Morning. Two glass shops that cut window and furniture glass will take our first lines as soon as we can deliver them, so I don't want to sit waiting for tools. After that I see about 40 a year. They need an automatic line for cutting flat glass: a tilting loader that fetches sheets from racks on both sides of the line, a table that scores them, a table where one person breaks them out, and a console to run it all.

Sheets go up to 6,000 x 3,300 mm and from 3 to 19 mm thick, and the heaviest pick is 800 kg. The racks hold the glass leaning 5 degrees back from upright. Scoring should run at 150 m/min or better, with cut sizes right to 0.5 mm. The glass has to lie 920 mm above the floor, because that's the height of their trolleys. One person must be able to turn a full sheet by hand without marking it. The halls give us a bay 25 m long and a crane for 3.5 t. There's 380 V three-phase, with 26.4 kW planned for our motors, and air at 6 bar.

If the power fails, a sheet must stay where it is. Customers fence the line in and wire the gate to our stop circuit, but I still want fixed guards to ISO 13857 wherever a drive can be closed in. We'd sell at about 150,000 euros, so parts and labour have to stay under 90,000. How you build it and who makes what is up to you.

**Design reasoning**

**What the glass asks for**

A full sheet covers 19.8 m² and weighs 49.5 kg per millimetre of thickness. The 800 kg pick is therefore a full sheet of 16 mm, and it sizes the loader. A full sheet of 19 mm weighs 940 kg and is outside the rating. The worst cases are the 800 kg sheet lying flat at the end of its swing, a power cut with a sheet upright, and the scoring bridge overrunning at full speed.

**Fitting the line into 25 m**

1. *The loader is also the first conveyor.* A separate roller table after the loader would add at least its own 6.2 m and bring the line to 28.9 m. Instead, the arms lie down between 13 shafts with rubber wheels. The lowered cups end 911 mm above the floor and the wheels at 929 mm, so the sheet comes to rest on the wheels. With the loader at the far end of its track, the line is 22.7 m long.

2. *Two banks of arms serve the two racks.* One bank on a turntable would save six arms. But a frame of 6.2 x 2.84 m sweeps a radius of 3.4 m, while an upright bank's cups stand only about 2.3 m from the middle. The racks would have to move out and the stroke would grow by over a metre.

3. *The loader comes in pieces.* Complete, it weighs about 5.1 t. Carriage, upper frame and banks are lifted in one after another; the frame is the heaviest at an estimated 2.9 t.

**Holding and swinging 800 kg**

4. *Each bank has 24 cups of 200 mm.* At 60 kPa of vacuum a cup holds 1,680 N, so 24 hold 40 kN against 7.8 kN of glass. With a friction of 0.5 the upright sheet still has 2.6 times its weight. Touch valves shut any cup that no glass covers.

5. *Vacuum outlasts the power.* Each bank's 180 x 140 x 8 beam is welded shut and stores 108 litres. Arm valves stay open without current, and check valves isolate a broken hose. Motor brakes hold travel, approach, tilt and cup lift.

6. *Cranks tilt the banks.* Lying flat, just above the wheels, the sheet asks 7.85 kN x 1.65 m = 13.0 kN m, and the bank about 5.2 more. A gearmotor on the pivot would need all 18.2 kN m, nearly four times the 4.7 kN m of the unit chosen. That unit drives 460 mm cranks through an 11:35 chain. Both ends of the 95-degree swing lie near dead centre, where the cranks give most and the sheet slows by itself. In mid-swing they still give about 19 kN m, where the load is at most 18.2 x cos 50° = 11.7; at 25°, the tightest point, about 21 against 16.5.

7. *Cup bars swing on parallel links.* They move 98 mm, which parts a sheet from the stack and later lowers it onto the wheels.

**Scoring fast on a welded bed**

8. *On the bed, only the guide bars are milled.* Milling a 7 m bed whole would buy accuracy that the deck doesn't need. Five C45 bars a side, 15 mm thick, are shimmed level on the welded tubes. The rail stands on each bar and the rack hangs under it, so the bar's thickness sets the tooth mesh.

9. *The bridge is an aluminium extrusion, 160 x 150 mm.* A rolled steel tube would need its faces milled over 4.45 m before it could carry rails. The 20 kg head bends the beam by about 0.11 mm, which the air-pressed scoring wheel follows.

10. *Each side of the bridge has its own servo*, so the bridge doesn't rack when the head is at one end. At 3,000 rpm, a 1:5 reducer and a 90 mm pinion give 170 m/min. An overrun then brings 800 J, plus 150 from the drives; the two absorbers at each end take 1,240.

**Moving glass by hand**

11. *Both tables float the sheet on air.* A 16 mm sheet needs only 0.39 kPa beneath it. Ball rollers would touch it at points; felt on plywood doesn't. The 80 x 40 joists are also the air ducts.

12. *Three beech bars snap the scores.* Two 100 mm cylinders lift each bar with 9.4 kN. Even a whole 800 kg sheet on one bar is 7.8 kN.

**What each axis has**

| Axis | Needs | Has |
|---|---|---|
| Travel | 5.9 t moved | 270 N m / 0.08 m = 3.4 kN, 0.6 m/s² |
| Approach | 5.2 t moved | 215 N m / 0.048 m = 4.5 kN, 0.9 m/s² |
| Cup lift | With the bank upright, 7.85 kN x 0.21 m x sin 80° = 1.6 kN m, plus bars | 2.0 kN m in mid-stroke, more toward its ends |
| Table belts | 0.2 x 7.85 = 1.6 kN | 270 N m / 0.11 m = 2.5 kN |
| Belt lift | 7.8 kN, plus belt frame | 14.9 kN |
| Bridge | about 200 kg | 2 x 533 N, 5.3 m/s² |
| Head | about 20 kg | 267 N, 13 m/s² |
| Scoring force | up to 150 N | 295 N at 6 bar |

**Making it, 40 a year**

- Frames, legs, joists: S235 tube, sawn, drilled and welded. The upper frame's sides and cross tubes, the carriage's sides and the banks' beams are S355. The frame's sides are welded 9 mm high in the middle, and their dead load levels them.
- Brackets, lugs and cranks: plate cut to profile, with bores machined where pins or bushes sit.
- Chain and crank guards, doors and cabinets: 2 mm sheet, laser cut and folded, with bend radii equal to the thickness.
- Pivot, push-rod and crank pins: 42CrMo4, turned and ground. Long shafts stay plain bar, with cross pins, set screws or clamp bushes instead of steps.
- Head and truck plates: milled 6061, to keep the moving mass low.
- Special tools: the bridge's extrusion die, its full-length drill jig and the head hood's forming tool. Nothing else waits for a tool. The first lines can't wait for these: their beams must be milled and drilled from stock aluminium tube by a shop with a longer mill than ours, at a higher price and with the stiffness worked out anew, and their hoods printed.
- Bought: gearmotors, servos, bearings, profile rails, racks, chains, cups, cylinders, absorbers, blowers and controls.

**Cables and hoses**

Each motor has its own cable, with brake and encoder cores where fitted. The loader is fed by an energy chain lying on the floor between its rails; a rolling loop crosses from carriage to frame. Two more chains serve bridge and head. A vacuum hose loops past each bank's pivot axis.

**Assembly and service**

1. Anchor the rails, then set down the carriage with its wheels.
2. Lower the upper frame and shim its roller hangers to the tracks.
3. Fit crank guards, lower chain cases, tilt drives, cranks and chains, then the case hoods.
4. Add cabinet, conveyor and banks.
5. Level the scoring table; fit belts, guide bars, rails and deck, then the bridge.
6. Place breakout table and console, then wire and test.

Jack screws tighten the tilt chains and table belts. A flat on the scoring wheel's holder sets each new wheel to the steering's zero.

**Check against the brief**

- Sheet 6,000 x 3,300: met. Between the overtravel switches the wheel reaches 2,965 mm one way and 3,335 the other from the table's middle, so a full sheet has to lie at least 35 mm off centre. Across, it reaches 1,855 to each side.
- 800 kg pick: met for the drives, and for grip if the friction of 0.5 holds; strength and fatigue of arms, pivots and frame aren't shown and must be worked out. 19 mm glass: missed for full sheets, which must be cut down first. This line can't lift them for that; would the buyer accept 19 mm sheets up to 5.1 x 3.3 m, which weigh 800 kg? At that length a sheet misses one arm, and the other 20 cups hold 2.1 times its weight upright. EN 13155 asks for twice, so a pull test on glass must first bear out the friction of 0.5.
- Racks leaning 5 degrees: met, the banks tilt to 95.
- 150 m/min: met, 170 once up to speed, which takes the bridge about 0.75 m at its rated force.
- Sizes to 0.5 mm: to be tested, above all because the slender M20 feet can let the table sway by a few tenths of a millimetre as the bridge reverses; thicker feet or floor anchors have to be worked out first.
- 920 mm height: met on both tables; the loader's wheels carry the glass 9 mm higher.
- One person turning a sheet: missed for thin glass. Turned across the table, a 3 mm sheet hangs 1.25 m over each side, bends to 38 MPa (characteristic strength 45) and rubs on the steel skirts, which lie only 1 mm below the felt; sheets up to about 6 mm sag enough to rub there too. Padded side supports must be added; thicker glass is to be tested.
- 25 m bay: met, 22.7.
- 3.5 t crane: to be tested by weighing; estimate 2.9 t.
- 380 V, 26.4 kW: met, the motors add up to it: 19.3 on the axes, which leaves 7.1 for pump and blowers. The servos take 220 V, so the buyer must confirm a neutral, or the console needs a transformer. 6 bar: met, the forces above are reckoned with it.
- Sheet held without power: to be tested for leakage. The store runs down in time, so each bank needs a battery-fed alarm that warns while the sheet can still be secured.
- Fixed guards: met for the tilt chains, which run in closed cases. Missed from above for arms, cranks, rods and two inner conveyor chains, and missed for the table belts' drive chain, the cup-lift cranks and the open racks; these rely on the fence. Arms, cranks and rods must swing free, but the three chains and the cup-lift cranks need sheet-metal cases and each pinion a hood where it meets its rack; their clearances have to be worked out.
- 90,000 euros: not costed; quotes and labour hours must be added up before release. Welded tube, shimmed guide bars, plain shafts and few tools serve it.

Other weak spots: the short conveyor chains have no tensioners and need them. The bridge's long hole rows are near the limit of a drill jig, so a screw may need fitting by hand; the rails' own hole tolerance must be settled with their maker. Each table is one weldment, up to 3.6 m wide on the road, which needs a wide-load permit; the buyer must confirm that the hall doors are wide enough.

**Open points**

The model that follows doesn't have these changes yet:

- Cases, pinion hoods, vacuum alarm, chain tensioners, stiffer feet and side supports: they hold up every release.
- Tube beam and printed hood: they hold up the first lines only.

design.py (build123d, millimetres) builds the pieces and their assembly, and ends with product, the parts list, where each made piece names the folder of its shop programs. Part 1 of 7:

FILE: design.py
"""Automatic flat glass cutting line for sheets of 6000 x 3300: tilting loader, scoring table, breakout table and console."""
import math
from collections import defaultdict

from build123d import *


WORK_Z, BELT_SUNK, BELT_LIFT = 920, 1, 10  # top of the felt; how far the belts rest under it, and how far they rise
CARRY_Z = WORK_Z - BELT_SUNK + BELT_LIFT  # the loader's wheels and the raised belts are level, so that the sheet's edge clears the table

# Hollow sections: width, height, wall
MAIN_TUBE, CROSS_TUBE, POST_TUBE, BANK_TUBE = (100, 150, 5), (100, 100, 5), (80, 80, 5), (180, 140, 8)
LEG_TUBE, RAIL_TUBE, BED_TUBE, SIDE_TUBE = (160, 160, 6), (60, 100, 3), (80, 120, 4), (100, 120, 6)
JOIST_TUBE, TIE_TUBE, BELT_TUBE, BEARER_TUBE, SKIRT_TUBE, STALK_TUBE = (80, 40, 3), (80, 50, 3), (50, 40, 3), (80, 100, 4), (50, 160, 3), (50, 50, 3)

# Track and carriage
RAIL_X, RAIL_Y, RAIL_H = (-2500, 3650), 1380, 70
RAIL_JOINTS_X = range(-1500, 2601, 2050)
TRAVEL = (-15, 1900)
AXLE_X, AXLE_D, AXLE_L, WHEEL_D, WHEEL_Y, WHEEL_PIN = 1575, 40, 3000, 160, 1356, 57  # each flange runs 5 clear of its rail
AXLE_Z = RAIL_H + WHEEL_D / 2
CARRIAGE_Z, CARRIAGE_SIDE_L, CARRIAGE_END_X = 155, 2840, 2040
CHEEK_X, CHEEK_T, STUB_L = (1300, 1990), 15, 190
CARRIAGE_W = 2 * (RAIL_Y + CHEEK_T) + MAIN_TUBE[0]
STUB_BOLTS = [(1850, z) for z in (-48, -16, 16, 48)]
CARRIAGE_TIES = (-264, -1050, 1050)  # the first carries the rack
TRACK_X, TRACK = 2075, (90, 12)
BUFFER_Y, BUFFER_Z, BUFFER_FACE, LUG_T, RANGER_AT, STOP_SPAN = (-1280, -1210), 45, 110, 20, (-1155, 48), (-1330, -1130)
# Shock absorbers: thread, length from the button's face, stroke, rod, button, lock nut across flats and height
TRAVEL_ABSORBER, BRIDGE_ABSORBER, HEAD_ABSORBER = (45, 145, 25, 14, 35, 55, 10), (33, 189, 50, 10, 25, 41, 8), (24, 145, 25, 8, 20, 36, 12)
SLEEVE_PIN = 32
TROUGH_X, TROUGH_L, TROUGH_LANES, TROUGH_ANCHOR_X, TROUGH_BEND_X, TOW_POST_Z = 350, 1600, (-255, -745), -100, 945, 44  # the floor's energy chain lies on its side
LARGE_END, SMALL_END = (60, 128, 56), (40, 100, 36)  # end brackets of the energy chains: length, width, height

# Upper frame, about its own middle
APPROACH, APPROACH_POSE = 350, 320  # stroke to each side, and where the frame stands
FRAME_X, FRAME_Y, FRAME_Z = 3098, 1370, 320
CROSS_TOP, SIDE_TOP = FRAME_Z + CROSS_TUBE[1], FRAME_Z + MAIN_TUBE[1]
ROLLER_Y, ROLLER_Z, ROLLER_D = 1059, (278, 193.7), 72
HANGER_BOLTS, HANGER_SHIM = [(y, z) for y in (-60, 60) for z in (346, 394)], 5  # shims of 0 to 10 set each flange to the track as welded
PINION_AT, PINION_D, RACK_L = (-330, -600), 96, 900  # module 4, 24 teeth
RACK_HOLES, RACK_SEAT_Z = (-400, -135, 135, 400), (230, 246)  # the pinion runs 9 over the seat, and a sheet sinks it by 3.5

# Wheel conveyor: the shafts are whole chain pitches apart
SHAFT_X = (127, 647.7, 1117.6, 1587.5, 2057.4, 2527.3, 3048)
CROSS_X = [-x for x in reversed(SHAFT_X)] + list(SHAFT_X)
SHAFT_D, CONVEYOR_WHEEL_D, SHAFT_END, SHORT_END = 25, 120, 1500, 480  # the middle two are short
SHAFT_Z = CARRY_Z - CONVEYOR_WHEEL_D / 2
WHEELS_Y, END_WHEEL_Y, MIDDLE_POST_Y, CHAIN_Y = (-1060, -625, -195, 440, 1030), 1485, 150, 1425
CAP = (150, 80, 10)
GUARD_OVER, GUARD_SCREW_Z = 55, SHAFT_Z - 78
DRIVE_CHAIN_C, CONVEYOR_MOTOR_Y, DRIVE_BEARING_Y = 317.5, -480, -472

# ISO 606 chains: pitch, roller, inner width, outer width, plate height, tooth width
CHAIN_08B, CHAIN_32B = (12.7, 8.51, 7.75, 14.5, 11.8, 7.2), (50.8, 29.21, 31, 58, 42, 29.4)
TEETH, BELT_TEETH = 19, 34
# Pillow blocks: bore, shaft height, foot length, width and thickness, bolt pitch, hole, body width, ring diameter, its short and long end, grub screw
UCP205, UCP216 = (25, 36.5, 140, 38, 15, 105, 13, 24, 33.7, 14, 21, 6), (80, 89, 292, 78, 30, 232, 23, 56, 100, 33, 49, 12)
UCP207 = (35, 47.6, 167, 48, 18, 127, 17, 29, 46.8, 17.5, 25.4, 8)
PILLOW_BLOCKS = {"Shaft bearing": UCP205, "Pulley bearing": UCP207}
UCF208_BOLTS = [(x, y) for x in (-51, 51) for y in (-51, 51)]
POST_TOP = SHAFT_Z - UCP205[1] - CAP[2]
GEAR_BOLTS, GEAR_PILOT, GEAR_PLATE, GEAR_SPROCKET = [(x, y) for x in (-46, 46) for y in (-46, 46)], 80, 12, 50  # B14 face of the small gearmotors

# Arm bank: x along its beam, then along the arm and square to it, from the pivot
PIVOT_X, PIVOT_Y, PIVOT_Z, PIVOT_D, FORK_SLOPE = (-1635, 1120), 1700, 450, 60, 11
TILT_POSE, TILT = {"near": 38.5, "far": 42.5}, 95
ARMS_X, PUSHED_ARMS = (-2850, -1850, -950, 300, 1350, 2325), (-950, 1350)
BEAM_X, BEAM_AT, FEED_X, VALVE_AT = (-2925, 2400), (120, 230), 2330, 150
ARM_W, ARM_T, ARM_FLOOR, ARM_ROOT, ARM_TIP, RIBS_AT = 130, 5, 160, 210, 1640, (950, 1450, 1640)
LINK_FEET, LINK_W, LINK_L, LINK_T, LINK_X = (255, 1595), 230, 210, 12, 68
LINK_POSE, LINK_RANGE = 56, (30, 75)
LINK_REACH = (LINK_L * math.cos(math.radians(LINK_POSE)), LINK_L * math.sin(math.radians(LINK_POSE)))
BAR_W, BAR_H, BAR_T, BAR_TOP, BAR_ENDS = 110, 60, 4, 35, (-140, 1540)  # about the bar's lower pin
EXTENSION_ENDS, EXTENSION_SCREWS = (1365, 2520), [(x, y) for x in (-20, 20) for y in (1385, 1520)]
BAR_PINS, BAR_SLOT, SWITCH_AT = (0, LINK_FEET[1] - LINK_FEET[0]), (2120, 2465), 720
CUPS_AT, CUP_D, CUP_HOLE, CUP_FACE = (-70, 870, 1630, 2450), 200, 37, 91
LIFT_SHAFT_X, LIFT_SHAFT_D = (-2940, 2415), 50
LIFT_MOTOR_X, LIFT_MOTOR_AT, LIFT_PLATE = 110, (542, 210), 20
LIFT_OUTPUT_D, LIFT_CRANK_T, LIFT_KEYS, LIFT_PILOT = 60, 40, (18, 34.4), 100  # two DIN 6885 keys: width, and reach from the axis
LIFT_BOLTS = [(x, y) for a, b in ((99, 41), (41, 99)) for x in (-a, a) for y in (-b, b)]
LIFT_STUD_D, LIFT_ROD_T = 25, 20
LEVER_PIN_D, LEVER_PIN_L = 16, 80
GE50, ARM_BOSS_T = (75, 66, 28, 35), 30  # spherical plain bearing: outside, sphere, widths of the outer and the inner ring
GE50_SEAT = GE50[0] - 0.05  # the outer ring is pressed in
LIFT_CRANK_R, LIFT_ROD_L, LEVER_R, LEVER_POSE, LEVER_X, LEVER_T = 69, 249, 160, 300.5, 142, 30
CRANK_AT, CRANK_R, CRANK_T, CRANK_OFF, PUSH_ROD_L, PUSH_AT = (-850, 534), 460, 40, 25, 775, (560, 230)
CRANK_BEARINGS = (-SHAFT_X[1], SHAFT_X[1], SHAFT_X[2])
TILT_TEETH, TILT_CHAIN_C, TILT_CHAIN_X = (35, 11), 1177.8, 540  # 70 links
TILT_MOTOR_X, TILT_MOTOR_Z, TILT_HUB = 335, 560, 110
TILT_MOTOR_Y = CRANK_AT[0] + math.sqrt(TILT_CHAIN_C ** 2 - (TILT_MOTOR_Z - CRANK_AT[1]) ** 2)
TILT_BOLTS = [(x, y) for x in (-128, 128) for y in (-220, 115)]
TILT_FOOT_Y, SHEAR_BLOCK = (-250, 145), (40, 20, 15)
TILT_TAKE_UP, TILT_JACK, TILT_JACK_Z = 36, (50, 40, 35), 14  # the gearmotor slides this far, for 2% of chain wear
CRANK_HUB, HUB_SPIGOT, CLAMP_BUSH = (170, 106), (100, 48), (120, 50)  # diameter and length of each
TILT_SLOPE = math.degrees(math.asin((TILT_MOTOR_Z - CRANK_AT[1]) / TILT_CHAIN_C))
TILT_WHEEL_HUB_D, TILT_PINION_HUB_D = 200, 110
TILT_GUARD_X, TILT_GUARD_R, TILT_GUARD_EAR, TILT_GUARD_SEAM = (500, 579), (316, 138), 40, 1  # inside: its walls, and its reach round wheel and pinion
TILT_GUARD_C = TILT_CHAIN_C + TILT_TAKE_UP
TILT_GUARD_SCREWS = [(-TILT_GUARD_R[0] - 24, 0), (TILT_GUARD_C + TILT_GUARD_R[1] + 24, 0)]  # through its ears
WHEEL_HUB_GAP, PINION_HUB_GAP = 8, 4  # too narrow for a finger to reach the teeth, by ISO 13857
SHUTTER, SHUTTER_SCREWS = (-250, 105, 90), [(-130, 32), (-190, 32)]  # from the pinion: its two ends and its height
GUARD_FEET_Y, GUARD_FOOT = (-1085, -300, 300), (50, 50, 4)  # width, height, thickness
GUARD_SLOT = (8, 6)  # width and travel, for an M6 flange bolt in the welded frame
CRANK_GUARD_Z, CRANK_GUARD_LIP, CRANK_GUARD_SCREWS_Z = (476, 815), 25, (520, 760)
ARM_WAY = (230, PIVOT_Z + ARM_FLOOR - 25)  # width and floor of a crank guard's notch: 25 from arm and links, by ISO 13854
SENSOR_X, SENSOR_SCREWS = -110, (-22, 22)
FEELER_NOSE, FEELER_ROD, FEELER_STROKE = 420, (-160, 16), 450  # run out, its tip leads the upright bank's cups by 75 or more
HOSE_COVER_X, HOSE_COVER_Y, HOSE_COVER_H, HOSE_COVER_SCREWS = (2800, 2856, 2904), (-1410, -960), 70, [(2815, -1345), (2815, -1385)]  # x: edges of foot and top, and its back
PLANT_AT, PUMP_X, TANK_X = (2790, -210), 135, -130  # vacuum plant
PLANT_BOLTS = [(x, y) for x in (-60, 60) for y in (-245, 245)]

# Loader cabinet
CABINET_X, CABINET_Y, CABINET_Z, SHEET = (3102, 3295), 920, (260, 810), 2
PLUG_AT, PANEL_Y, PANEL_Z, PANEL_FLANGE, FLANGE_HOLES_Z = (3235, 380), 1250, (295, 770), 45, (525, 585, 645)
CABINET_BOLTS = [(y, z) for y in (-800, 800) for z in (460, 740)]
WINDOW_AT, WINDOW = (620, 455), (220, 50)  # cable windows
# Grommets of the three cable entries: cable, and its place from the window's middle
NEAR_ENTRY = [(14, -40, 0), (11, -10, 0), (5, 8, 0), (5, 17, 0), (5, 25, 0), (11, 40, 0), (11, 65, 0), (9, 85, 13), (6, 100, -15)]
FAR_ENTRY = [(14, 40, 0), (11, 10, 0), (5, -8, 0), (5, -17, 0), (5, -25, 0), (11, -40, 0), (4, -53, 0), (20, -70, 0), (8, -95, 0)]
CONSOLE_ENTRY = [(d, 19 * k - 95, 0) for k, d in enumerate((12, 12, 12, 12, 12, 20, 11, 11, 14, 8, 10))]
DOOR, DOOR_DEPTH, HINGE_Z, VENT, LOCK_IN = (880, 520), 15, (-170, 170), 125, 45
VENT_SCREWS = [(-69, 0), (69, 0)]
DOOR_OPEN, JAMB_T, MULLION_SCREWS = 180, 4, [(0, CABINET_Z[0] + 10), (0, CABINET_Z[1] - 10)]
DOOR_VENT, STOP_AT = (45, 150), (3235, 660)
LOADER_DRIVES = [("Tilt inverter", -660), ("Inverter", -510), ("Inverter", -390), ("Inverter", -270), ("Inverter", 390), ("Inverter", 510), ("Tilt inverter", 660)]
DRIVES_Z, DIN_AT, DIN_L, BRANCH_AT, BRANCH_L = 650, (60, 650), 560, (100, 385), 440
DOOR_EARTH, CABINET_EARTH_AT = (120, -175), (3190, -192)  # studs: from the hinge edge and the middle of a door; on the floor
RESISTOR_AT = (762, 620)
EARTH_AT = (-252, -85)  # the earth screw, from the middle of the rail
LOADER_MODULES = ("Terminals", "Breaker", "Fuses", "Pump starter", "Contactor", "Safety relay", "Power supply", "PLC")
APPLIANCES = {"Tilt inverter": (140, 190, 150), "Inverter": (90, 150, 135), "Servo drive": (70, 170, 170), "Industrial PC": (230, 170, 80), "Valve island": (150, 60, 55), "Head valves": (36, 60, 70), "Air manifold": (40, 90, 30), "Brake resistor": (40, 240, 80), "Travel sensor": (26, 30, 16), "Oil tank": (120, 150, 120), "Home switch": (18, 30, 18), "Edge sensor": (20, 36, 30), "Dump valve": (40, 90, 70), "Stop box": (70, 70, 60)}  # width, height, depth
MODULES = {"Breaker": (54, 85, 72), "Contactor": (45, 85, 90), "Power supply": (63, 125, 115), "Safety relay": (23, 100, 115), "PLC": (130, 90, 80), "Motion controller": (100, 100, 90), "Terminals": (66, 55, 45), "Fuses": (54, 80, 60), "Pump starter": (45, 110, 120), "Blower starter": (45, 110, 120), "Branch breaker": (54, 80, 72), "Large branch breaker": (54, 80, 72)}  # on EN 60715 rail

# Scoring table, about its own middle
TABLE_X, TABLE_L, DECK_W = -6560, 7140, 3400
FELT_T, DECK_T, PANEL_L = 3, 18, 2380
DECK_Z = WORK_Z - FELT_T - DECK_T
JOIST_Z = DECK_Z - JOIST_TUBE[1]
BED_Z = JOIST_Z - BED_TUBE[1]
BED_X, LEGS_X, LEG_Y, FOOT_Z, LEG_PLATE, LOW_RAIL_Z = (-2810, -1405, 0, 1405, 2810), (-2810, 0, 2810), 1290, 170, 12, 260
AIR_BEAM_X, AIR_PITCH, AIR_HOLE, FEED_HOLE = 1405, 238, 4, 25
AIR_X = [AIR_PITCH * (k - 4.5) for k in range(10)]
DECK_SCREWS_X = (-1130, -714, -238, 238, 714, 1130)
STRIPS = {"Inner": (540, (-150, 150), (-600, 0, 600)), "Outer": (770, (-230, 230), (-1315, 1315))}  # width, joists under it, where it lies
JOISTS_Y = sorted(y + j for _, joists, places in STRIPS.values() for y in places for j in joists)
BELTS_Y, BELT_W, BELT_T, PULLEY_X, PULLEY_D = (-900, -300, 300, 900), 50, 3, 3450, 220
PULLEY_Z = WORK_Z - BELT_SUNK - BELT_T - PULLEY_D / 2
TIES_X, TIE_L, BEARING_ARMS_Y, LIFTER_Y, LIFTER_OFF = (1515, 2920), 2000, (-820, 0, 820), 600, 110
TIE_TOP = PULLEY_Z - UCP207[1] - CAP[2]
LAGGING_T, STRIP_T, PULLEY_PIN = 4, 3, 37
TAKE_UP, TAKE_UP_OFF, TAKE_UP_JACK = 70, 70, 25  # the tail shaft's way, 1% of a belt's length; how far its arms stand beside the bearings
TAIL_X = PULLEY_X - TAKE_UP
NIP_GUARD, NIP_GUARD_Z, NIP_SCREWS = (50, 50, 5), 915, [(y, 880) for y in (-15, 15)]
BEARING_ARM_L, BELT_BEAM_L, PULLEY_SHAFT_L = 570, 6000, 1920
BEARING_ARM_X = TIES_X[1] + (TIE_TUBE[0] + BEARING_ARM_L) / 2
RISER_L = PULLEY_Z + PULLEY_D / 2 - STRIP_T - BELT_TUBE[1] - TIE_TOP
BELT_MOTOR_X = PULLEY_X - 200
BELT_MOTOR_Z = PULLEY_Z - math.sqrt(DRIVE_CHAIN_C ** 2 - 200 ** 2)
# ISO 21287 cylinders: bore, body, screw pitch and thread, length and rod end without the stroke, rod and its thread
CYLINDERS = {"Belt": (63, 75.5, 56.5, 8, 49, 57, 16, 10), "Breaker": (100, 113.5, 89, 10, 67, 77, 20, 12)}
BRACKETS, ROD_PAD = {"Belt": (120, 150, 10, 100), "Breaker": (150, 150, 12, 130)}, (80, 68, 8)  # angles under the cylinders: legs, wall, length
BLOWER_X, BLOWER_BOLTS, ISLAND_AT = 950, [(x, y) for x in (-95, 95) for y in (-170, 130)], (0, -250)
GUIDE_Y, GUIDE_L = 1735, 6900
GUIDE_BAR, GUIDE_BAR_Y, GUIDE_SHIM = (1380, 15), (1708, 1832), 3  # length and thickness of the milled bars between rail and rack
GUIDE_BARS_X, GUIDE_BAR_Z = [GUIDE_BAR[0] * k for k in range(-2, 3)], JOIST_Z + GUIDE_SHIM
GUIDE_Z = GUIDE_BAR_Z + GUIDE_BAR[1]
SIDE_BEAM_L = TABLE_L / 2 - 10
BAR_RAIL_HOLES = range(-660, 661, 120)  # every second hole of the rail
BAR_RACK_HOLES, RACK_Y, BAR_HOLD_HOLES, HOLD_Y = range(-625, 626, 250), 1820, range(-570, 571, 380), 1772
GUIDE_HOLES, TABLE_RACK_HOLES, HOLD_HOLES = ([bar + x for bar in GUIDE_BARS_X for x in holes] for holes in (BAR_RAIL_HOLES, BAR_RACK_HOLES, BAR_HOLD_HOLES))
DOG_L, DOG_SCREWS, TABLE_DOG, TABLE_DOG_AT = 120, (-40, 40), (20, 18), (465, 1798)  # on each end bar: the switch trips 50 ahead of the absorber
BUFFER_POST, BUFFER_POST_X = (70, 95, 20), 3455  # low enough for the raised wheel to pass over
RACK_Z, APRON_SCREWS = GUIDE_BAR_Z - 22, [(s * 1750, z) for s in (-1, 1) for z in (-30, 30)]
TRAY_X, TRAY_Y, TRAY_Z, TRAY_END_X = (-350, 2850), -1740, 190, -90
BOX_X, BOX_Y, BOX_Z = (-3160, -2875), (-1760, -1370), (130, 510)
BOX_SCREWS = [(-2860, 260), (-2860, 460)]
MANIFOLD_AT = (-1544, 430)  # outside the box, so that no air or condensate gets to the mains terminals

# Bridge, from the front face of its beam; the head from its spindle
BRIDGE_X, BRIDGE_L, BRIDGE_W, BRIDGE_Z = -9350, 4450, 160, (1015, 1165)
BRIDGE_REACH = 3200  # from the table's middle to where the absorbers are touched
BRIDGE_RANGE = tuple(TABLE_X + s * BRIDGE_REACH - BRIDGE_X + BRIDGE_W / 2 for s in (-1, 1))
# Profile rails: width, height, hole, counterbore and its depth; blocks: width, length, height, gap, hole pitch along and across, thread, its depth
RAIL_25, RAIL_20, RAIL_15 = (23, 22, 7, 11, 9), (20, 17.5, 6, 9.5, 8.5), (15, 10, 3.5, 6, 4.5)
BLOCK_25, BLOCK_20, BLOCK_15 = (48, 84, 40, 5.5, 35, 35, 6, 8), (44, 78, 30, 4.6, 36, 32, 5, 8), (32, 59, 16, 4, 25, 25, 3, 5)
TRUCK_Z, TRUCK_T, TRUCK_Y, TRUCK_BLOCKS, TRUCK_SCREWS = GUIDE_Z + BLOCK_25[2], 20, (1708, 1856), (-130, 130), (-55, 0, 55)
TRUCK_L, BRIDGE_BUFFER_Z = 360, TRUCK_Z + TRUCK_T / 2
PEDESTAL_Y, PEDESTAL_SCREWS = 1770, [(x, y) for x in (-50, 50) for y in (-25, 25)]
SERVO_PLATE, SERVO_BOLTS, SERVO_PINION_D = 15, [(x, y) for x in (-35.4, 35.4) for y in (-35.4, 35.4)], 90  # module 2, 45 teeth
SERVO_Z = RACK_Z - SERVO_PINION_D / 2
TOW_SCREWS, TOW_Z = [(x, SERVO_Z - 67) for x in (-25, 25)], 535
BRIDGE_SERVO, HEAD_SERVO = (130, 185), (80, 135)  # flange, and length with the brake
BRIDGE_RAILS_Z, BRIDGE_RAIL_L = (1040, 1140), 4200
BRIDGE_HOLES, BRIDGE_RACK_HOLES = range(-2040, 2041, 120), range(-2040, 2041, 240)  # every second hole of rail and rack
JIG_POSITION, JIG_FROM = 0.75, 700  # position zone of the beam's tapped holes, checked on those farther than this from its middle
HEAD_DOG, HEAD_DOG_AT = (20, 8), (1930, 1085)  # the switch trips 70 ahead of the absorber
HEAD_BUFFER_AT, HEAD_BUFFER_SCREWS = (35, 2150, 1092.5), [(u, z) for u in (28, 54) for z in (-35, 35)]
SHELF_Y, SHELF_SCREWS, OIL_AT, SHELF_END_Y, FLANGE_SCREW = (-2225, 175), (-1950, -1300, -600, 100), (-2125, 1058), 150, 55
END_SCREWS = [(-80, 1022), (-80, 1159)]
HEAD_Y, HEAD_W, HEAD_RANGE, HEAD_BLOCKS = -1860, 270, (-66, 3786), (-75, 75)
HEAD_PLATE_X, HEAD_TOP, HEAD_SERVO_X = (30, 40), 1215, -103
BRIDGE_RACK_X = HEAD_SERVO_X + SERVO_PINION_D / 2 + 12
CHEEK_SCREWS, PAN_SCREWS, TOP_SCREWS = [(35, 1075), (35, 1110), (-150, 1222.5), (-60, 1222.5)], [(80, 1025), (225, 1025)], (-85, -35, 35, 85)
HOOD_AT, HOOD_SLOPE, HOOD_L, HOOD_WALL, HOOD_SCREWS = (-290, 1440), 35, 680, 2.5, [(90, 18), (590, 18)]
SPINDLE_X, STROKE, CYLINDER_X, SLIDE_BLOCK_Z, SLIDE_RAIL_Z, SLIDE_RAIL_HOLES = 105, 40, 62, 1160, 1145, (-52, 52)
HOUSING_Z, HOUSING_SCREWS, STEER_SCREWS, STEER_Y = (1080, 1130), [(y, z) for y in (-16, 16) for z in (1097, 1117)], [(17, -18), (17, 18)], 59.2
STEER_BOLTS, STEER_BELT_Z, STEER_PULLEYS, SPINDLE_Z = [(-16.3, -16.3), (16.3, 16.3)], 1060.5, (38, 19), (985, 1145)
COVER_SCREWS, STEER_TAKE_UP, HOLDER_FLAT, OIL_PORT = [(0, -19), (0, 19)], 2, 2.3, (6, 8)
HEAD_CYLINDER_SCREWS, VALVES_AT, EDGE_SENSOR_AT = [(13, -13), (13, 13)], (-15, -62), (200, -70)
BOARD, BOARD_AT, BOARD_HOLES = (70, 54), (-105, 90), [(x, y) for x in (-30, 30) for y in (-22, 22)]
BOARD_T, BOARD_CORNER, BOARD_HOLE, BOARD_INLET, BOARD_OUTLET, BOARD_LANES = 1.6, 2, 3.2, -24, 18, (-19, -11, -3, 5, 13)

# Breakout table, about its own middle
BREAKOUT_X, BAR_GAP = -13820, 40
BREAKOUT_BLOWER_X, PEDALS_X, PEDAL_Y = 1800, (300, 500, 700), -1900
BREAKOUT_L = 3 * PANEL_L + 2 * BAR_GAP
SKIRT_JOINT = 10  # the side skirts are in three lengths, which meet at the cross bars
SKIRT_PITCH = (BREAKOUT_L + SKIRT_JOINT) / 3
BEARERS_X, BREAKOUT_LEGS_X, BREAKOUT_LEG_Y = (1100, 2290, 3480), (1100, 3480), 1620
BEARER_Z = JOIST_Z - BEARER_TUBE[1]
BREAKOUT_PANEL_W, BREAKOUT_PANELS_Y, BREAKOUT_JOISTS = 1120, (-1140, -20, 1140), (-400, 0, 400)
BREAKOUT_JOISTS_Y = [y + j for y in BREAKOUT_PANELS_Y for j in BREAKOUT_JOISTS]
CROSS_BAR_X, LONG_BAR_Y, BREAKER, BREAKER_LIFT, CARRIER_TOP = (PANEL_L + BAR_GAP) / 2, 560, (36, 17), 25, 830
BREAKERS = {"Cross": (3380, 3340, (280, 850, 1260, 1640), 1000), "Long": (2340, 2080, (200, 600, 940), 990)}  # bar, carrier, risers, cylinders

# Console, about its own middle
CONSOLE_AT, CONSOLE, CONSOLE_CORNER, CONSOLE_Z, PLINTH_Z = (-8580, -3660), (1080, 740), 220, (180, 830), 100
CONSOLE_TOP_T, JAMB_X, CONSOLE_EARTH_AT = 5, 296, (100, 315)
FACET = (30, 70)  # how far the walls lean in at top and bottom, and over what height
CONSOLE_FEET = [(x, y) for x in (-440, 440) for y in (-130, 270)]
CONSOLE_DOOR, CONSOLE_DOOR_Z, CONSOLE_DOOR_VENT = (560, 490), 505, (0, 130)
SIDE_VENT_AT, AIR_UNIT_AT, AIR_UNIT_SCREWS = (225, 630), (65, 420), [(-65, 0), (65, 0)]
AIR_HOSE_Y = AIR_UNIT_AT[0] + 100
DESK, DESK_AT, DESK_SLOPE, KEYBOARD_SCREWS = (520, 480), (-100, 940), 5, [(-220, 190), (220, 190)]
STALK_Y, STALK_L, SCREEN_Z, VESA = 190, 440, 1370, [(x, y) for x in (-50, 50) for y in (-50, 50)]  # VESA 100
SCREEN_LEAN, SCREEN_KNEE = 10, 90
GROMMETS_AT = [(0, STALK_Y), (0, 100)]
LAMP_AT, CONSOLE_STOP_AT = (130, 215), (360, -120)
CONSOLE_WINDOW, BACK_SCREWS, PLATE_SCREWS = (-330, 230), [(x, z) for x in (-520, 520) for z in (280, 505, 730)], [(x, z) for x in (-455, 455) for z in (320, 560)]
CONSOLE_DRIVES = [("Servo drive", -400), ("Servo drive", -310), ("Servo drive", -220), ("Servo drive", -130), ("Inverter", -20), ("Industrial PC", 320)]
CONSOLE_MODULES = ("Terminals", "Breaker", "Fuses", "Blower starter", "Blower starter", "Contactor", "Safety relay", "Power supply", "Motion controller")
CONSOLE_DRIVES_Z, CONSOLE_DIN_AT, CONSOLE_BRANCH_AT, DUMP_AT = 680, (130, 400), (-220, 470), (445, 440)

# Cables: the lanes on the loader's frame, and the bends and runs of the two carriers
LANE_Z, CARRIER_BEND_X, CARRIER_Z, SHELF_X, SHELF_BEND_Y, SHELF_Z = CROSS_TOP + 11, 430, (220, 565), -225, -2330, (1180, 1340)

# Fasteners by thread: coarse pitch, hexagon across flats and height, cap head diameter, key
PITCH = {3: 0.5, 4: 0.7, 5: 0.8, 6: 1, 8: 1.25, 10: 1.5, 12: 1.75, 14: 2, 16: 2, 20: 2.5, 24: 3}
HEXAGON = {10: (16, 6.4), 12: (18, 7.5), 14: (21, 8.8), 16: (24, 10), 20: (30, 12.5)}
CAP_HEAD = {3: (5.5, 2.5), 4: (7, 3), 5: (8.5, 4), 6: (10, 5), 8: (13, 6), 10: (16, 8), 12: (18, 10)}
RACK_BORES = {6: (7, 11), 8: (9, 15)}  # a rack's screw holes by thread: ISO 273 clearance hole and DIN 974 counterbore
WELD_NUT_HOLE = 7  # takes the pilot of an M5 weld nut
CIRCLIP = {12: (11.5, 1, 1.1, 16), 20: (19, 1.2, 1.3, 26), 25: (23.9, 1.2, 1.3, 31), 40: (37.5, 1.75, 1.85, 48), 60: (57, 2, 2.15, 70)}  # DIN 471: groove, thickness, groove width, outside

X, Y, Z = Vector(1, 0, 0), Vector(0, 1, 0), Vector(0, 0, 1)
CUT, STANDING = Mode.SUBTRACT, (Align.CENTER, Align.CENTER, Align.MIN)


# ---------------------------------------------------------------- features, added to the part being built


def at(origin, z=Z, x=None):
    return Location(Plane(origin, x_dir=x, z_dir=z))


def block(xs, ys, zs, mode=Mode.ADD):
    with Locations(tuple(sum(span) / 2 for span in (xs, ys, zs))):
        Box(*(abs(b - a) for a, b in (xs, ys, zs)), mode=mode)


def rods(d, starts, along, length, mode=Mode.ADD):
    with Locations(*[at(start, along) for start in starts]):
        Cylinder(d / 2, length, align=STANDING, mode=mode)


def holes(d, mouths, along, depth):
    rods(d, mouths, along, depth, CUT)


def pierce(d, points, thickness):
    """Holes through a plate that lies on z = 0."""
    holes(d, [(x, y, 0) for x, y in points], Z, thickness)


def tapped(m, mouths, along, depth):
    """Blind threads, drilled three pitches deeper."""
    core, drilled = round(m - PITCH[m] + 0.01, 1), depth + 3 * PITCH[m]
    holes(m, mouths, along, depth)
    holes(core, mouths, along, drilled)
    with Locations(*[at(Vector(mouth) + along * drilled, along) for mouth in mouths]):
        Cone(core / 2, 0, 0.3 * core, align=STANDING, mode=CUT)


def rounded(w, h, r, depth, places=((0, 0),), plane=Plane.XY, mode=Mode.ADD):
    with BuildSketch(plane) as outline:
        with Locations(*places):
            RectangleRounded(w, h, r)
    extrude(outline.sketch, amount=depth, mode=mode)


def slots(width, travel, places, thickness, turn=0):
    """Slots through a plate that lies on z = 0."""
    with BuildSketch() as outline:
        with Locations(*places):
            SlotCenterToCenter(travel, width, rotation=turn)
    extrude(outline.sketch, amount=thickness, mode=CUT)


def hexagon(across, zs, mode=Mode.ADD):
    with BuildSketch(Plane.XY.offset(zs[0])) as outline:
        RegularPolygon(across / 2, 6, major_radius=False)
    extrude(outline.sketch, amount=zs[1] - zs[0], mode=mode)


def contour(corners, plane=Plane.XY):
    """A sketch through corners (x, y) or (x, y, radius)."""
    with BuildSketch(plane) as outline:
        with BuildLine():
            Polyline(*[corner[:2] for corner in corners], close=True)
        make_face()
        for x, y, r in (corner for corner in corners if len(corner) == 3):
            fillet(outline.vertices().sort_by_distance((x, y, 0))[0], r)
    return outline.sketch


def plate(corners, thickness, plane=Plane.XY, mode=Mode.ADD):
    extrude(contour(corners, plane), amount=thickness, dir=plane.z_dir, mode=mode)


def two_rounds(length, r0, r1, z=0):
    """A sketch of two round ends, at the origin and along x, with straight flanks."""
    lean = math.asin((r0 - r1) / length)
    a, b = (r0 * math.sin(lean), r0 * math.cos(lean)), (length + r1 * math.sin(lean), r1 * math.cos(lean))
    with BuildSketch(Plane.XY.offset(z)) as outline:
        with BuildLine():
            ThreePointArc(a, (-r0, 0), (a[0], -a[1]))
            Line((a[0], -a[1]), (b[0], -b[1]))
            ThreePointArc((b[0], -b[1]), (length + r1, 0), b)
            Line(b, a)
        make_face()
    return outline.sketch


def lever(length, r0, r1, thickness):
    extrude(two_rounds(length, r0, r1), amount=thickness, dir=Z)


def band(length, r0, r1, thickness, zs):
    """A closed loop round two wheels."""
    extrude(two_rounds(length, r0 + thickness, r1 + thickness, zs[0]) - two_rounds(length, r0, r1, zs[0]), amount=zs[1] - zs[0], dir=Z)


def folded(line, t, span, plane=Plane.YZ, radius=None):
    """Sheet folded along a line of corners, its metal to the left of the line, over a span square to the plane."""
    r, points = radius or t, [Vector(p) for p in line]
    ways = [(b - a).normalized() for a, b in zip(points, points[1:])]
    face, back = [], []
    for point, a, b in zip(points, ways[:1] + ways, ways + ways[-1:]):
        turn, other = a.cross(b).Z, point + Z.cross(a + b) * (t / (1 + a.dot(b)))
        radii = ((), ()) if abs(turn) < 1e-6 else ((r + t,), (r,)) if turn > 0 else ((r,), (r + t,))
        face.append((point.X, point.Y, *radii[0]))
        back.append((other.X, other.Y, *radii[1]))
    plate(face + back[::-1], span[1] - span[0], plane.offset(span[0]))


def pan(w, h, depth, t):
    """A sheet on z = 0 with four edges folded up and open corners."""
    folded([(-h / 2, depth), (-h / 2, 0), (h / 2, 0), (h / 2, depth)], t, (2 * t - w / 2, w / 2 - 2 * t))
    folded([(-w / 2, depth), (-w / 2, 0), (w / 2, 0), (w / 2, depth)], t, (2 * t - h / 2, h / 2 - 2 * t), Plane.XZ)


def tube(section, length):
    """A hollow section along x, about the origin."""
    w, h, wall = section
    with BuildSketch(Plane.YZ) as outline:
        RectangleRounded(w, h, 2 * wall)
        RectangleRounded(w - 2 * wall, h - 2 * wall, wall, mode=CUT)
    extrude(outline.sketch, amount=length / 2, both=True)


def angle(w, h, wall, xs):
    """An angle along x with its corner on the axis."""
    plate([(0, 0), (w, 0), (w, wall), (wall, wall), (wall, h), (0, h)], xs[1] - xs[0], Plane.YZ.offset(xs[0]))


def turned(profile):
    """A half section (radius, z), turned about z."""
    revolve(contour(profile, Plane.XZ), axis=Axis.Z)


def sleeve(outside, bore, zs, edge=0.5):
    r, b, (z0, z1) = outside / 2, bore / 2, zs
    turned([(b + edge, z0), (r - edge, z0), (r, z0 + edge), (r, z1 - edge), (r - edge, z1), (b + edge, z1), (b, z1 - edge), (b, z0 + edge)] if edge else [(b, z0), (r, z0), (r, z1), (b, z1)])


def grooved_end(d, z):
    """The half section of a journal's end, from its circlip groove at z outward."""
    groove, _, width, _ = CIRCLIP[d]
    r, end = d / 2 - 0.025, z + width + 4
    return [(r, z), (groove / 2, z), (groove / 2, z + width), (r, z + width), (r, end - 1), (r - 1, end), (0, end)]


def both_ends(half):
    return [(r, -z) for r, z in reversed(half)] + half


def gear_face(centre):
    """The pilot and bolt holes that take a small gearmotor."""
    pierce(GEAR_PILOT + 0.5, [centre], GEAR_PLATE)
    pierce(11, shifted(GEAR_BOLTS, centre), GEAR_PLATE)


def finned_motor(d, start, along, length):
    """A ribbed motor frame with the cowl over its fan, brake and encoder."""
    plane = Plane(start, z_dir=along)
    with BuildSketch(plane) as ribs:
        Circle(0.43 * d)
        with PolarLocations(0.44 * d, 16):
            Rectangle(0.11 * d, 0.03 * d)
    extrude(ribs.sketch, amount=0.65 * length)
    rods(d, [plane.origin + along * 0.65 * length], along, 0.3 * length)
    with Locations(at(plane.origin + along * 0.95 * length, along)):
        Cone(d / 2, 0.42 * d, 0.05 * length, align=STANDING)


def shifted(points, by):
    return [(x + by[0], y + by[1]) for x, y in points]


def mirrored(values):
    return sorted(s * value for value in values for s in (-1, 1))


def tabs(name, centre=(0, 0)):
    """Where the two screws of an appliance stand."""
    reach = APPLIANCES[name][1] / 2 + 8
    return shifted([(0, -reach), (0, reach)], centre)


def end_screws(sizes):
    """Where the two screws of an energy chain's end bracket stand."""
    return [(0, s * (sizes[1] / 2 - 14)) for s in (-1, 1)]


def rail_screws(length, centre=(0, 0)):
    return shifted([(s * (length / 2 - 8), 0) for s in (-1, 1)], centre)


def cylinder_screws(kind):
    return [(s * CYLINDERS[kind][2] / 2,) * 2 for s in (-1, 1)]


def knee(a, ra, b, rb):
    """The joint of two links from a and b, to the right of the line from a to b."""
    a, b = Vector(a), Vector(b)
    d = (b - a).length
    point = a + (b - a).normalized().rotate(Axis.Z, -math.degrees(math.acos((ra * ra + d * d - rb * rb) / (2 * ra * d)))) * ra
    return point.X, point.Y


def polar(r, degrees, centre=(0, 0)):
    return centre[0] + r * math.cos(math.radians(degrees)), centre[1] + r * math.sin(math.radians(degrees))


def heading(a, b):
    return math.degrees(math.atan2(b[1] - a[1], b[0] - a[0]))


def pitch_radius(chain, teeth):
    return chain[0] / 2 / math.sin(math.pi / teeth)


def crank_pin(side):
    """Where a bank's push pin and crank pin stand, across the frame and above the floor."""
    push = polar(math.hypot(*PUSH_AT), heading((0, 0), PUSH_AT) + TILT_POSE[side], (-PIVOT_Y, PIVOT_Z))
    return push, knee(CRANK_AT, CRANK_R, push, PUSH_ROD_L)


def tilt_chain(side):
    return CHAIN_32B, TILT_TEETH, TILT_CHAIN_C, heading(CRANK_AT, crank_pin(side)[1]) - heading(CRANK_AT, (TILT_MOTOR_Y, TILT_MOTOR_Z))


def chain_rollers(chain, teeth, centres, gap):
    """Where the rollers of a closed chain lie; gap is the angle of a tooth gap of the sprocket at the origin."""
    (n1, n2), (r1, r2) = teeth, (pitch_radius(chain, n) for n in teeth)
    lean = math.degrees(math.asin((r1 - r2) / centres))
    run, wrap = centres * math.cos(math.radians(lean)) / chain[0], n2 * (0.5 - lean / 180)
    rollers = []
    for k in range(round(2 * run + wrap + n1 * (0.5 + lean / 180))):
        s = k + (90 - lean - gap) * n1 / 360 % 1
        if s < run:
            rollers.append(polar(s * chain[0], -lean, polar(r1, 90 - lean)))
        elif s < run + wrap:
            rollers.append(polar(r2, 90 - lean - (s - run) * 360 / n2, (centres, 0)))
        elif s < 2 * run + wrap:
            rollers.append(polar((s - run - wrap) * chain[0], 180 + lean, polar(r2, lean - 90, (centres, 0))))
        else:
            rollers.append(polar(r1, lean - 90 - (s - 2 * run - wrap) * 360 / n1))
    return rollers


# ---------------------------------------------------------------- carriage


def make_carriage_side():
    with BuildPart() as piece:
        tube(MAIN_TUBE, CARRIAGE_SIDE_L)
    return piece.part


def make_carriage_tie():
    with BuildPart() as piece:
        tube(CROSS_TUBE, 2 * RAIL_Y - MAIN_TUBE[0])
    return piece.part


def make_carriage_end():
    with BuildPart() as piece:
        tube(MAIN_TUBE, CARRIAGE_W)
    return piece.part


def make_carriage_stub():
    with BuildPart() as piece:
        tube((*MAIN_TUBE[:2], 10), STUB_L)
        for s in (-1, 1):
            holes(10, [(x - CHEEK_X[1] + STUB_L / 2, s * 50, z) for x, z in STUB_BOLTS], Y * -s, 10)
    return piece.part


def make_wheel_cheek():
    with BuildPart() as piece:
        block(CHEEK_X, (-75, 75), (0, CHEEK_T))
        axle = (AXLE_X, AXLE_Z - CARRIAGE_Z)
        pierce(50, [axle], CHEEK_T)
        pierce(14, shifted(UCF208_BOLTS, axle), CHEEK_T)  # UCF208 flange
        pierce(11, STUB_BOLTS, CHEEK_T)
    return piece.part


def make_track_stop():
    """Closes the carriage's end tube; its lip stops the lower roller."""
    with BuildPart() as piece:
        block((-50, 75), (-75, 75), (0, 10))
    return piece.part


def make_track():
    """A roller presses on its overhanging edge with up to 18 kN."""
    with BuildPart() as piece:
        Box(CARRIAGE_W, *TRACK)
    return piece.part


def make_rack_seat():
    with BuildPart() as piece:
        block((-RACK_L / 2, RACK_L / 2), (-25, 25), RACK_SEAT_Z)
        holes(8, [(x, 0, RACK_SEAT_Z[1]) for x in RACK_HOLES], -Z, RACK_SEAT_Z[1] - RACK_SEAT_Z[0])
    return piece.part


def make_travel_motor_plate():
    with BuildPart() as piece:
        plate([(-80, -70, 15), (CHEEK_X[1] - AXLE_X, -55), (CHEEK_X[1] - AXLE_X, 65), (-80, 70, 15)], GEAR_PLATE)
        gear_face((0, 0))
    return piece.part


def make_buffer_lug():
    """One at each rail: loader and sheet bring 540 J, the drive 125 more, and each absorber pushes with 15 kN."""
    with BuildPart() as piece:
        y0, y1 = STOP_SPAN
        plate([(y0, 12, 5), (y1, 12, 5), (y1, 90, 20), (y0 + 30, 215), (y0, 215)], LUG_T)
        pierce(TRAVEL_ABSORBER[0] + 1, [(y, BUFFER_Z) for y in BUFFER_Y], LUG_T)
        pierce(5, tabs("Travel sensor", RANGER_AT), LUG_T)
    return piece.part


def make_travel_stop():
    with BuildPart() as piece:
        half = (STOP_SPAN[1] - STOP_SPAN[0]) / 2
        angle(70, 70, 10, (-half, half))
        pierce(18, [(-70, 42), (70, 42)], 10)  # for M16 floor anchors
    return piece.part


def make_trough():
    """Half of the pan in which the loader's energy chain slides, between the rails."""
    with BuildPart() as piece:
        near, far = TROUGH_LANES[1] - 65, TROUGH_LANES[0] + 65
        folded([(near, 30), (near, 0), (far, 0), (far, 30)], SHEET, (-TROUGH_L / 2, TROUGH_L / 2))
        pierce(9, [(s * (TROUGH_L / 2 - 60), sum(TROUGH_LANES) / 2) for s in (-1, 1)], SHEET)  # for floor anchors
        rounded(SMALL_END[0] + 6, SMALL_END[1] + 6, 3, SHEET, [(TROUGH_ANCHOR_X - TROUGH_X + TROUGH_L / 2, TROUGH_LANES[1])], mode=CUT)  # the chain's end is anchored to the floor here
    return piece.part


def make_tow_post():
    """Draws the floor's energy chain along."""
    with BuildPart() as piece:
        block((-15, 15), (-50, 50), (TOW_POST_Z, 180 - CROSS_TUBE[1] / 2))
        tapped(5, [(x, y, TOW_POST_Z) for x, y in end_screws(SMALL_END)], Z, 10)
    return piece.part


def make_travel_wheel():
    with BuildPart() as piece:
        r, b = WHEEL_D / 2, AXLE_D / 2
        turned([(b + 1, -12), (r + 11, -12), (r + 12, -11), (r + 12, -2.5), (r, 0), (r, 46), (r - 2, 48), (40, 48), (40, 65), (39, 66), (b + 1, 66), (b, 65), (b, -11)])
        holes(10, [(40, 0, WHEEL_PIN)], -X, 80)
    return piece.part


def make_axle():
    """Cross pins carry its torque, as it is too long for the mill to cut keyways."""
    with BuildPart() as piece:
        rods(AXLE_D, [(-AXLE_L / 2, 0, 0)], X, AXLE_L)
        holes(10, [(x, 0, AXLE_D / 2) for x in (-WHEEL_Y - WHEEL_PIN, SLEEVE_PIN, WHEEL_Y + WHEEL_PIN)], -Z, AXLE_D)
    return piece.part


# ---------------------------------------------------------------- upper frame and wheel conveyor


def make_frame_side():
    """Half of a side, as the saw takes 6 m at most. The halves are welded 9 high in the middle, and are drawn as their dead load leaves them."""
    with BuildPart() as piece:
        tube(MAIN_TUBE, FRAME_X)
        holes(5, [(x - FRAME_X / 2, y + FRAME_Y, MAIN_TUBE[1] / 2) for x, y in HOSE_COVER_SCREWS], -Z, MAIN_TUBE[2])
    return piece.part


def make_frame_sensor_side():
    with BuildPart() as piece:
        tube(MAIN_TUBE, FRAME_X)
        holes(5, [(SENSOR_X + FRAME_X / 2, -50, z) for z in SENSOR_SCREWS], Y, MAIN_TUBE[2])
        holes(24, [(SENSOR_X + FRAME_X / 2, -50, 0)], Y, MAIN_TUBE[0])  # the feeler's rod draws back into the cross tube
    return piece.part


def make_frame_cap():
    with BuildPart() as piece:
        rounded(*MAIN_TUBE[:2], 10, 4)
    return piece.part


def make_frame_cross():
    with BuildPart() as piece:
        tube(CROSS_TUBE, 2 * FRAME_Y - MAIN_TUBE[0])
        holes(6, [(y, 0, CROSS_TUBE[1] / 2) for y in sorted(set(mirrored(GUARD_FEET_Y)))], -Z, CROSS_TUBE[2])  # for a tilt chain's guard on either hand; all are drilled alike
    return piece.part


def make_side_post():
    with BuildPart() as piece:
        tube(POST_TUBE, POST_TOP - SIDE_TOP)
        holes(5, [((POST_TOP + SIDE_TOP) / 2 - GUARD_SCREW_Z, -40, 0)], Y, POST_TUBE[2])
        holes(6, [((POST_TOP + SIDE_TOP) / 2 - z, POST_TUBE[0] / 2, 0) for z in CRANK_GUARD_SCREWS_Z], -Y, POST_TUBE[2])  # for a crank guard
    return piece.part


def make_middle_post():
    with BuildPart() as piece:
        tube(POST_TUBE, POST_TOP - CROSS_TOP)
    return piece.part


def make_bearing_cap():
    with BuildPart() as piece:
        rounded(*CAP[:2], 8, CAP[2])
        pierce(10, [(s * UCP205[5] / 2, 0) for s in (-1, 1)], CAP[2])  # UCP205 foot
    return piece.part


def make_crank_pad():
    with BuildPart() as piece:
        Box(340, 80, 25)
        holes(20, [(s * UCP216[5] / 2, 0, 12.5) for s in (-1, 1)], -Z, 25)  # UCP216 foot
    return piece.part


def make_shear_block():
    """Welded against a bearing's foot: it takes the pull of rods and chain, 45 kN at most, off the bolts."""
    with BuildPart() as piece:
        Box(*SHEAR_BLOCK, align=STANDING)
    return piece.part


def make_hanger_pad():
    with BuildPart() as piece:
        block((-100, 100), (FRAME_Z, CROSS_TOP), (0, 15))
        pierce(14, HANGER_BOLTS, 15)
    return piece.part


def make_hanger_shim():
    """A pack of shims, drawn as one plate."""
    with BuildPart() as piece:
        block((-95, 95), (FRAME_Z + 5, CROSS_TOP - 5), (0, HANGER_SHIM))
        pierce(16, HANGER_BOLTS, HANGER_SHIM)
    return piece.part

def make_roller_hanger():
    with BuildPart() as piece:
        plate([(-50, 150, 15), (50, 150, 15), (100, FRAME_Z, 30), (100, CROSS_TOP, 10), (-100, CROSS_TOP, 10), (-100, FRAME_Z, 30)], 20)
        pierce(15, HANGER_BOLTS, 20)
        pierce(24, [(0, z) for z in ROLLER_Z], 20)
    return piece.part


def make_pivot_fork():
    with BuildPart() as piece:
        reach, drop = PIVOT_Y - FRAME_Y - MAIN_TUBE[0] / 2, math.tan(math.radians(FORK_SLOPE))
        plate([(-62, -52, 55), (reach, -52 - (reach + 62) * drop), (reach, 62 - (reach - 25) * drop), (25, 62, 100), (-62, 62, 55)], 20)
        pierce(PIVOT_D + 0.2, [(0, 0)], 20)
    return piece.part


def make_tilt_motor_plate():
    with BuildPart() as piece:
        block((-240, 345), (TILT_FOOT_Y[0] - TILT_JACK[1] - 2, 180), (0, 20))
        slots(27, TILT_TAKE_UP, shifted(TILT_BOLTS, (0, TILT_TAKE_UP / 2)), 20, 90)  # as narrow as the torch cuts; large washers bridge them
    return piece.part


def make_tilt_jack():
    """Its screw pushes the gearmotor along the slots until the chain is tight, and takes the chain's pull off the bolts."""
    with BuildPart() as piece:
        Box(*TILT_JACK, align=STANDING)
        holes(16, [(0, -TILT_JACK[1] / 2, TILT_JACK_Z)], Y, TILT_JACK[1])
    return piece.part


def make_approach_motor_plate():
    with BuildPart() as piece:
        block((-350, 235), (-90, 90), (0, GEAR_PLATE))
        gear_face((0, 0))
    return piece.part


def make_conveyor_motor_plate():
    """It carries a bearing 58 beside the drive sprocket, so that the chain's 3.8 kN don't bend the shaft."""
    with BuildPart() as piece:
        foot, top = (z - SHAFT_Z + DRIVE_CHAIN_C for z in (CROSS_TOP, POST_TOP))
        plate([(-40, foot), (40, foot), (72, -65, 15), (72, top), (-72, top), (-72, -65, 15)], GEAR_PLATE)
        gear_face((0, 0))
    return piece.part


def make_plant_plate():
    with BuildPart() as piece:
        rounded(500, 540, 10, 8)
        pierce(8, shifted(PLANT_BOLTS, (PUMP_X, 0)) + shifted(PLANT_BOLTS, (TANK_X, 0)), 8)
    return piece.part


def make_hose_cover():
    """Keeps falling glass off a bank's hose where it crosses the frame's side."""
    with BuildPart() as piece:
        (foot, top, back), (y0, y1) = HOSE_COVER_X, HOSE_COVER_Y
        folded([(foot, 0), (back, 0), (back, HOSE_COVER_H), (top, HOSE_COVER_H)], SHEET, (-y1, -y0), Plane.XZ)
        pierce(5.5, HOSE_COVER_SCREWS, SHEET)
    return piece.part


def make_conveyor_shaft():
    with BuildPart() as piece:
        rods(SHAFT_D, [(-SHAFT_END, 0, 0)], X, 2 * SHAFT_END)
    return piece.part


def make_short_shaft():
    with BuildPart() as piece:
        rods(SHAFT_D, [(-SHAFT_END, 0, 0)], X, SHAFT_END + SHORT_END)
    return piece.part


def chain_guard(centres):
    post, top, bottom = -FRAME_Y - POST_TUBE[0] / 2, SHAFT_Z + 52, SHAFT_Z - 54
    folded([(post + 15, top), (post - 34, top), (post - 34, bottom), (post - SHEET, bottom), (post - SHEET, GUARD_SCREW_Z - 14)], SHEET, (-GUARD_OVER, centres + GUARD_OVER))
    holes(32, [(x, post - 34, SHAFT_Z) for x in (0, centres)], Y, SHEET)
    holes(6, [(x, post, GUARD_SCREW_Z) for x in (0, centres)], -Y, SHEET)


def make_chain_guard():
    with BuildPart() as piece:
        chain_guard(SHAFT_X[2] - SHAFT_X[1])
    return piece.part


def make_long_chain_guard():
    with BuildPart() as piece:
        chain_guard(SHAFT_X[1] - SHAFT_X[0])
    return piece.part


# ---------------------------------------------------------------- tilt drive


def make_crank_shaft():
    """Plain from end to end: wheel and cranks are clamped on, so that the reversing torque finds no play and no notch."""
    with BuildPart() as piece:
        x0, x1 = PUSHED_ARMS[0] + CRANK_OFF, PUSHED_ARMS[1] - CRANK_OFF
        rods(UCP216[0], [(x0, 0, 0)], X, x1 - x0)
    return piece.part


def make_tilt_crank():
    with BuildPart() as piece:
        plate([(-70, -70, 68), (280, -70), (CRANK_R + 45, -40, 40), (CRANK_R + 45, 40, 40), (280, 70), (-70, 70, 68)], CRANK_T)
        pierce(HUB_SPIGOT[0], [(0, 0)], CRANK_T)
        pierce(40, [(CRANK_R, 0)], CRANK_T)
    return piece.part


def make_crank_hub():
    """Its spigot is welded into the crank; the clamp bush in its mouth presses on the wall with 100 MPa."""
    with BuildPart() as piece:
        (r, length), (spigot, neck), (seat, depth) = ((d / 2, z) for d, z in (CRANK_HUB, HUB_SPIGOT, CLAMP_BUSH))
        b, floor = UCP216[0] / 2 + 0.05, length - depth
        turned([(b + 1, 0), (spigot - 1, 0), (spigot, 1), (spigot, neck), (r - 1, neck), (r, neck + 1), (r, length - 1), (r - 1, length), (seat + 1, length), (seat, length - 1), (seat, floor), (b, floor), (b, 1)])
    return piece.part


def make_crank_stud():
    with BuildPart() as piece:
        turned([(0, 0), (19, 0), (20.035, 2), (20.035, CRANK_T), (27, CRANK_T), (27, CRANK_T + 4.5), (19.975, CRANK_T + 4.5), *grooved_end(40, CRANK_T + 45.5)])
    return piece.part


def make_push_rod():
    with BuildPart() as piece:
        rods(35, [(33, 0, 0)], X, PUSH_ROD_L - 66)
    return piece.part


def make_rod_eye():
    with BuildPart() as piece:
        plate([(-35, -35, 34), (33, -35, 12), (33, 35, 12), (-35, 35, 34)], 40)
        pierce(44, [(0, 0)], 40)
    return piece.part


def make_push_pin():
    with BuildPart() as piece:
        turned(both_ends(grooved_end(40, ARM_W / 2 + 0.3)))
    return piece.part


def make_push_boss():
    with BuildPart() as piece:
        sleeve(60, 40.2, (0, 39))
    return piece.part


def make_pivot_pin():
    with BuildPart() as piece:
        turned(both_ends(grooved_end(PIVOT_D, 41.3)))
    return piece.part


def tilt_guard_line(out=0):
    """The corners of half a chain case, so far outside its inner face: from the wheel's axis, along the line of centres and square to it."""
    wheel, pinion = (r + out for r in TILT_GUARD_R)
    lean = math.degrees(math.asin((wheel - pinion) / TILT_GUARD_C))
    a, b = (90 + lean) / 3, (90 - lean) / 2
    return [(-wheel, 0),
            *[polar(wheel / math.cos(math.radians(a / 2)), 180 - a * k) for k in (0.5, 1.5, 2.5)],
            *[polar(pinion / math.cos(math.radians(b / 2)), b * k, (TILT_GUARD_C, 0)) for k in (1.5, 0.5)],
            (TILT_GUARD_C + pinion, 0)]


def tilt_guard_wall(opening):
    first, *corners, last = tilt_guard_line(SHEET)
    plate([(first[0], TILT_GUARD_SEAM), *[(*corner, 2 * SHEET) for corner in corners], (last[0], TILT_GUARD_SEAM)], SHEET)
    pierce(opening, [(0, 0)], SHEET)


def make_tilt_guard_front():
    """The gearmotor's side of half a chain case; the pinion's hub moves along its slot as the chain is tightened."""
    with BuildPart() as piece:
        tilt_guard_wall(TILT_WHEEL_HUB_D + 2 * WHEEL_HUB_GAP)
        slots(TILT_PINION_HUB_D + 2 * WHEEL_HUB_GAP, TILT_TAKE_UP, [(TILT_CHAIN_C + TILT_TAKE_UP / 2, 0)], SHEET)
        pierce(WELD_NUT_HOLE, shifted(SHUTTER_SCREWS, (TILT_CHAIN_C, 0)), SHEET)
    return piece.part


def make_tilt_guard_back():
    with BuildPart() as piece:
        tilt_guard_wall(UCP216[0] + 2 * WHEEL_HUB_GAP)
    return piece.part


def make_tilt_guard_rim():
    """Stitch-welded between two walls, it makes a trough or a hood; the two are screwed together by their ears."""
    with BuildPart() as piece:
        line, half = tilt_guard_line(), (TILT_GUARD_X[1] - TILT_GUARD_X[0]) / 2
        folded([(line[0][0] - TILT_GUARD_EAR, 0), *line, (line[-1][0] + TILT_GUARD_EAR, 0)], SHEET, (-half, half), Plane.XY)
        holes(9, [(x, 0, z) for x, z in TILT_GUARD_SCREWS], Y, SHEET)
    return piece.part


def make_tilt_guard_shutter():
    """Closes the slot round the pinion's hub; it is slid along with the gearmotor."""
    with BuildPart() as piece:
        x0, x1, height = SHUTTER
        plate([(x0, TILT_GUARD_SEAM), (x1, TILT_GUARD_SEAM), (x1, height, 30), (x0, height, 30)], SHEET)
        pierce(TILT_PINION_HUB_D + 2 * PINION_HUB_GAP, [(0, 0)], SHEET)
        slots(5.5, TILT_TAKE_UP, shifted(SHUTTER_SCREWS, (-TILT_TAKE_UP / 2, 0)), SHEET)
    return piece.part
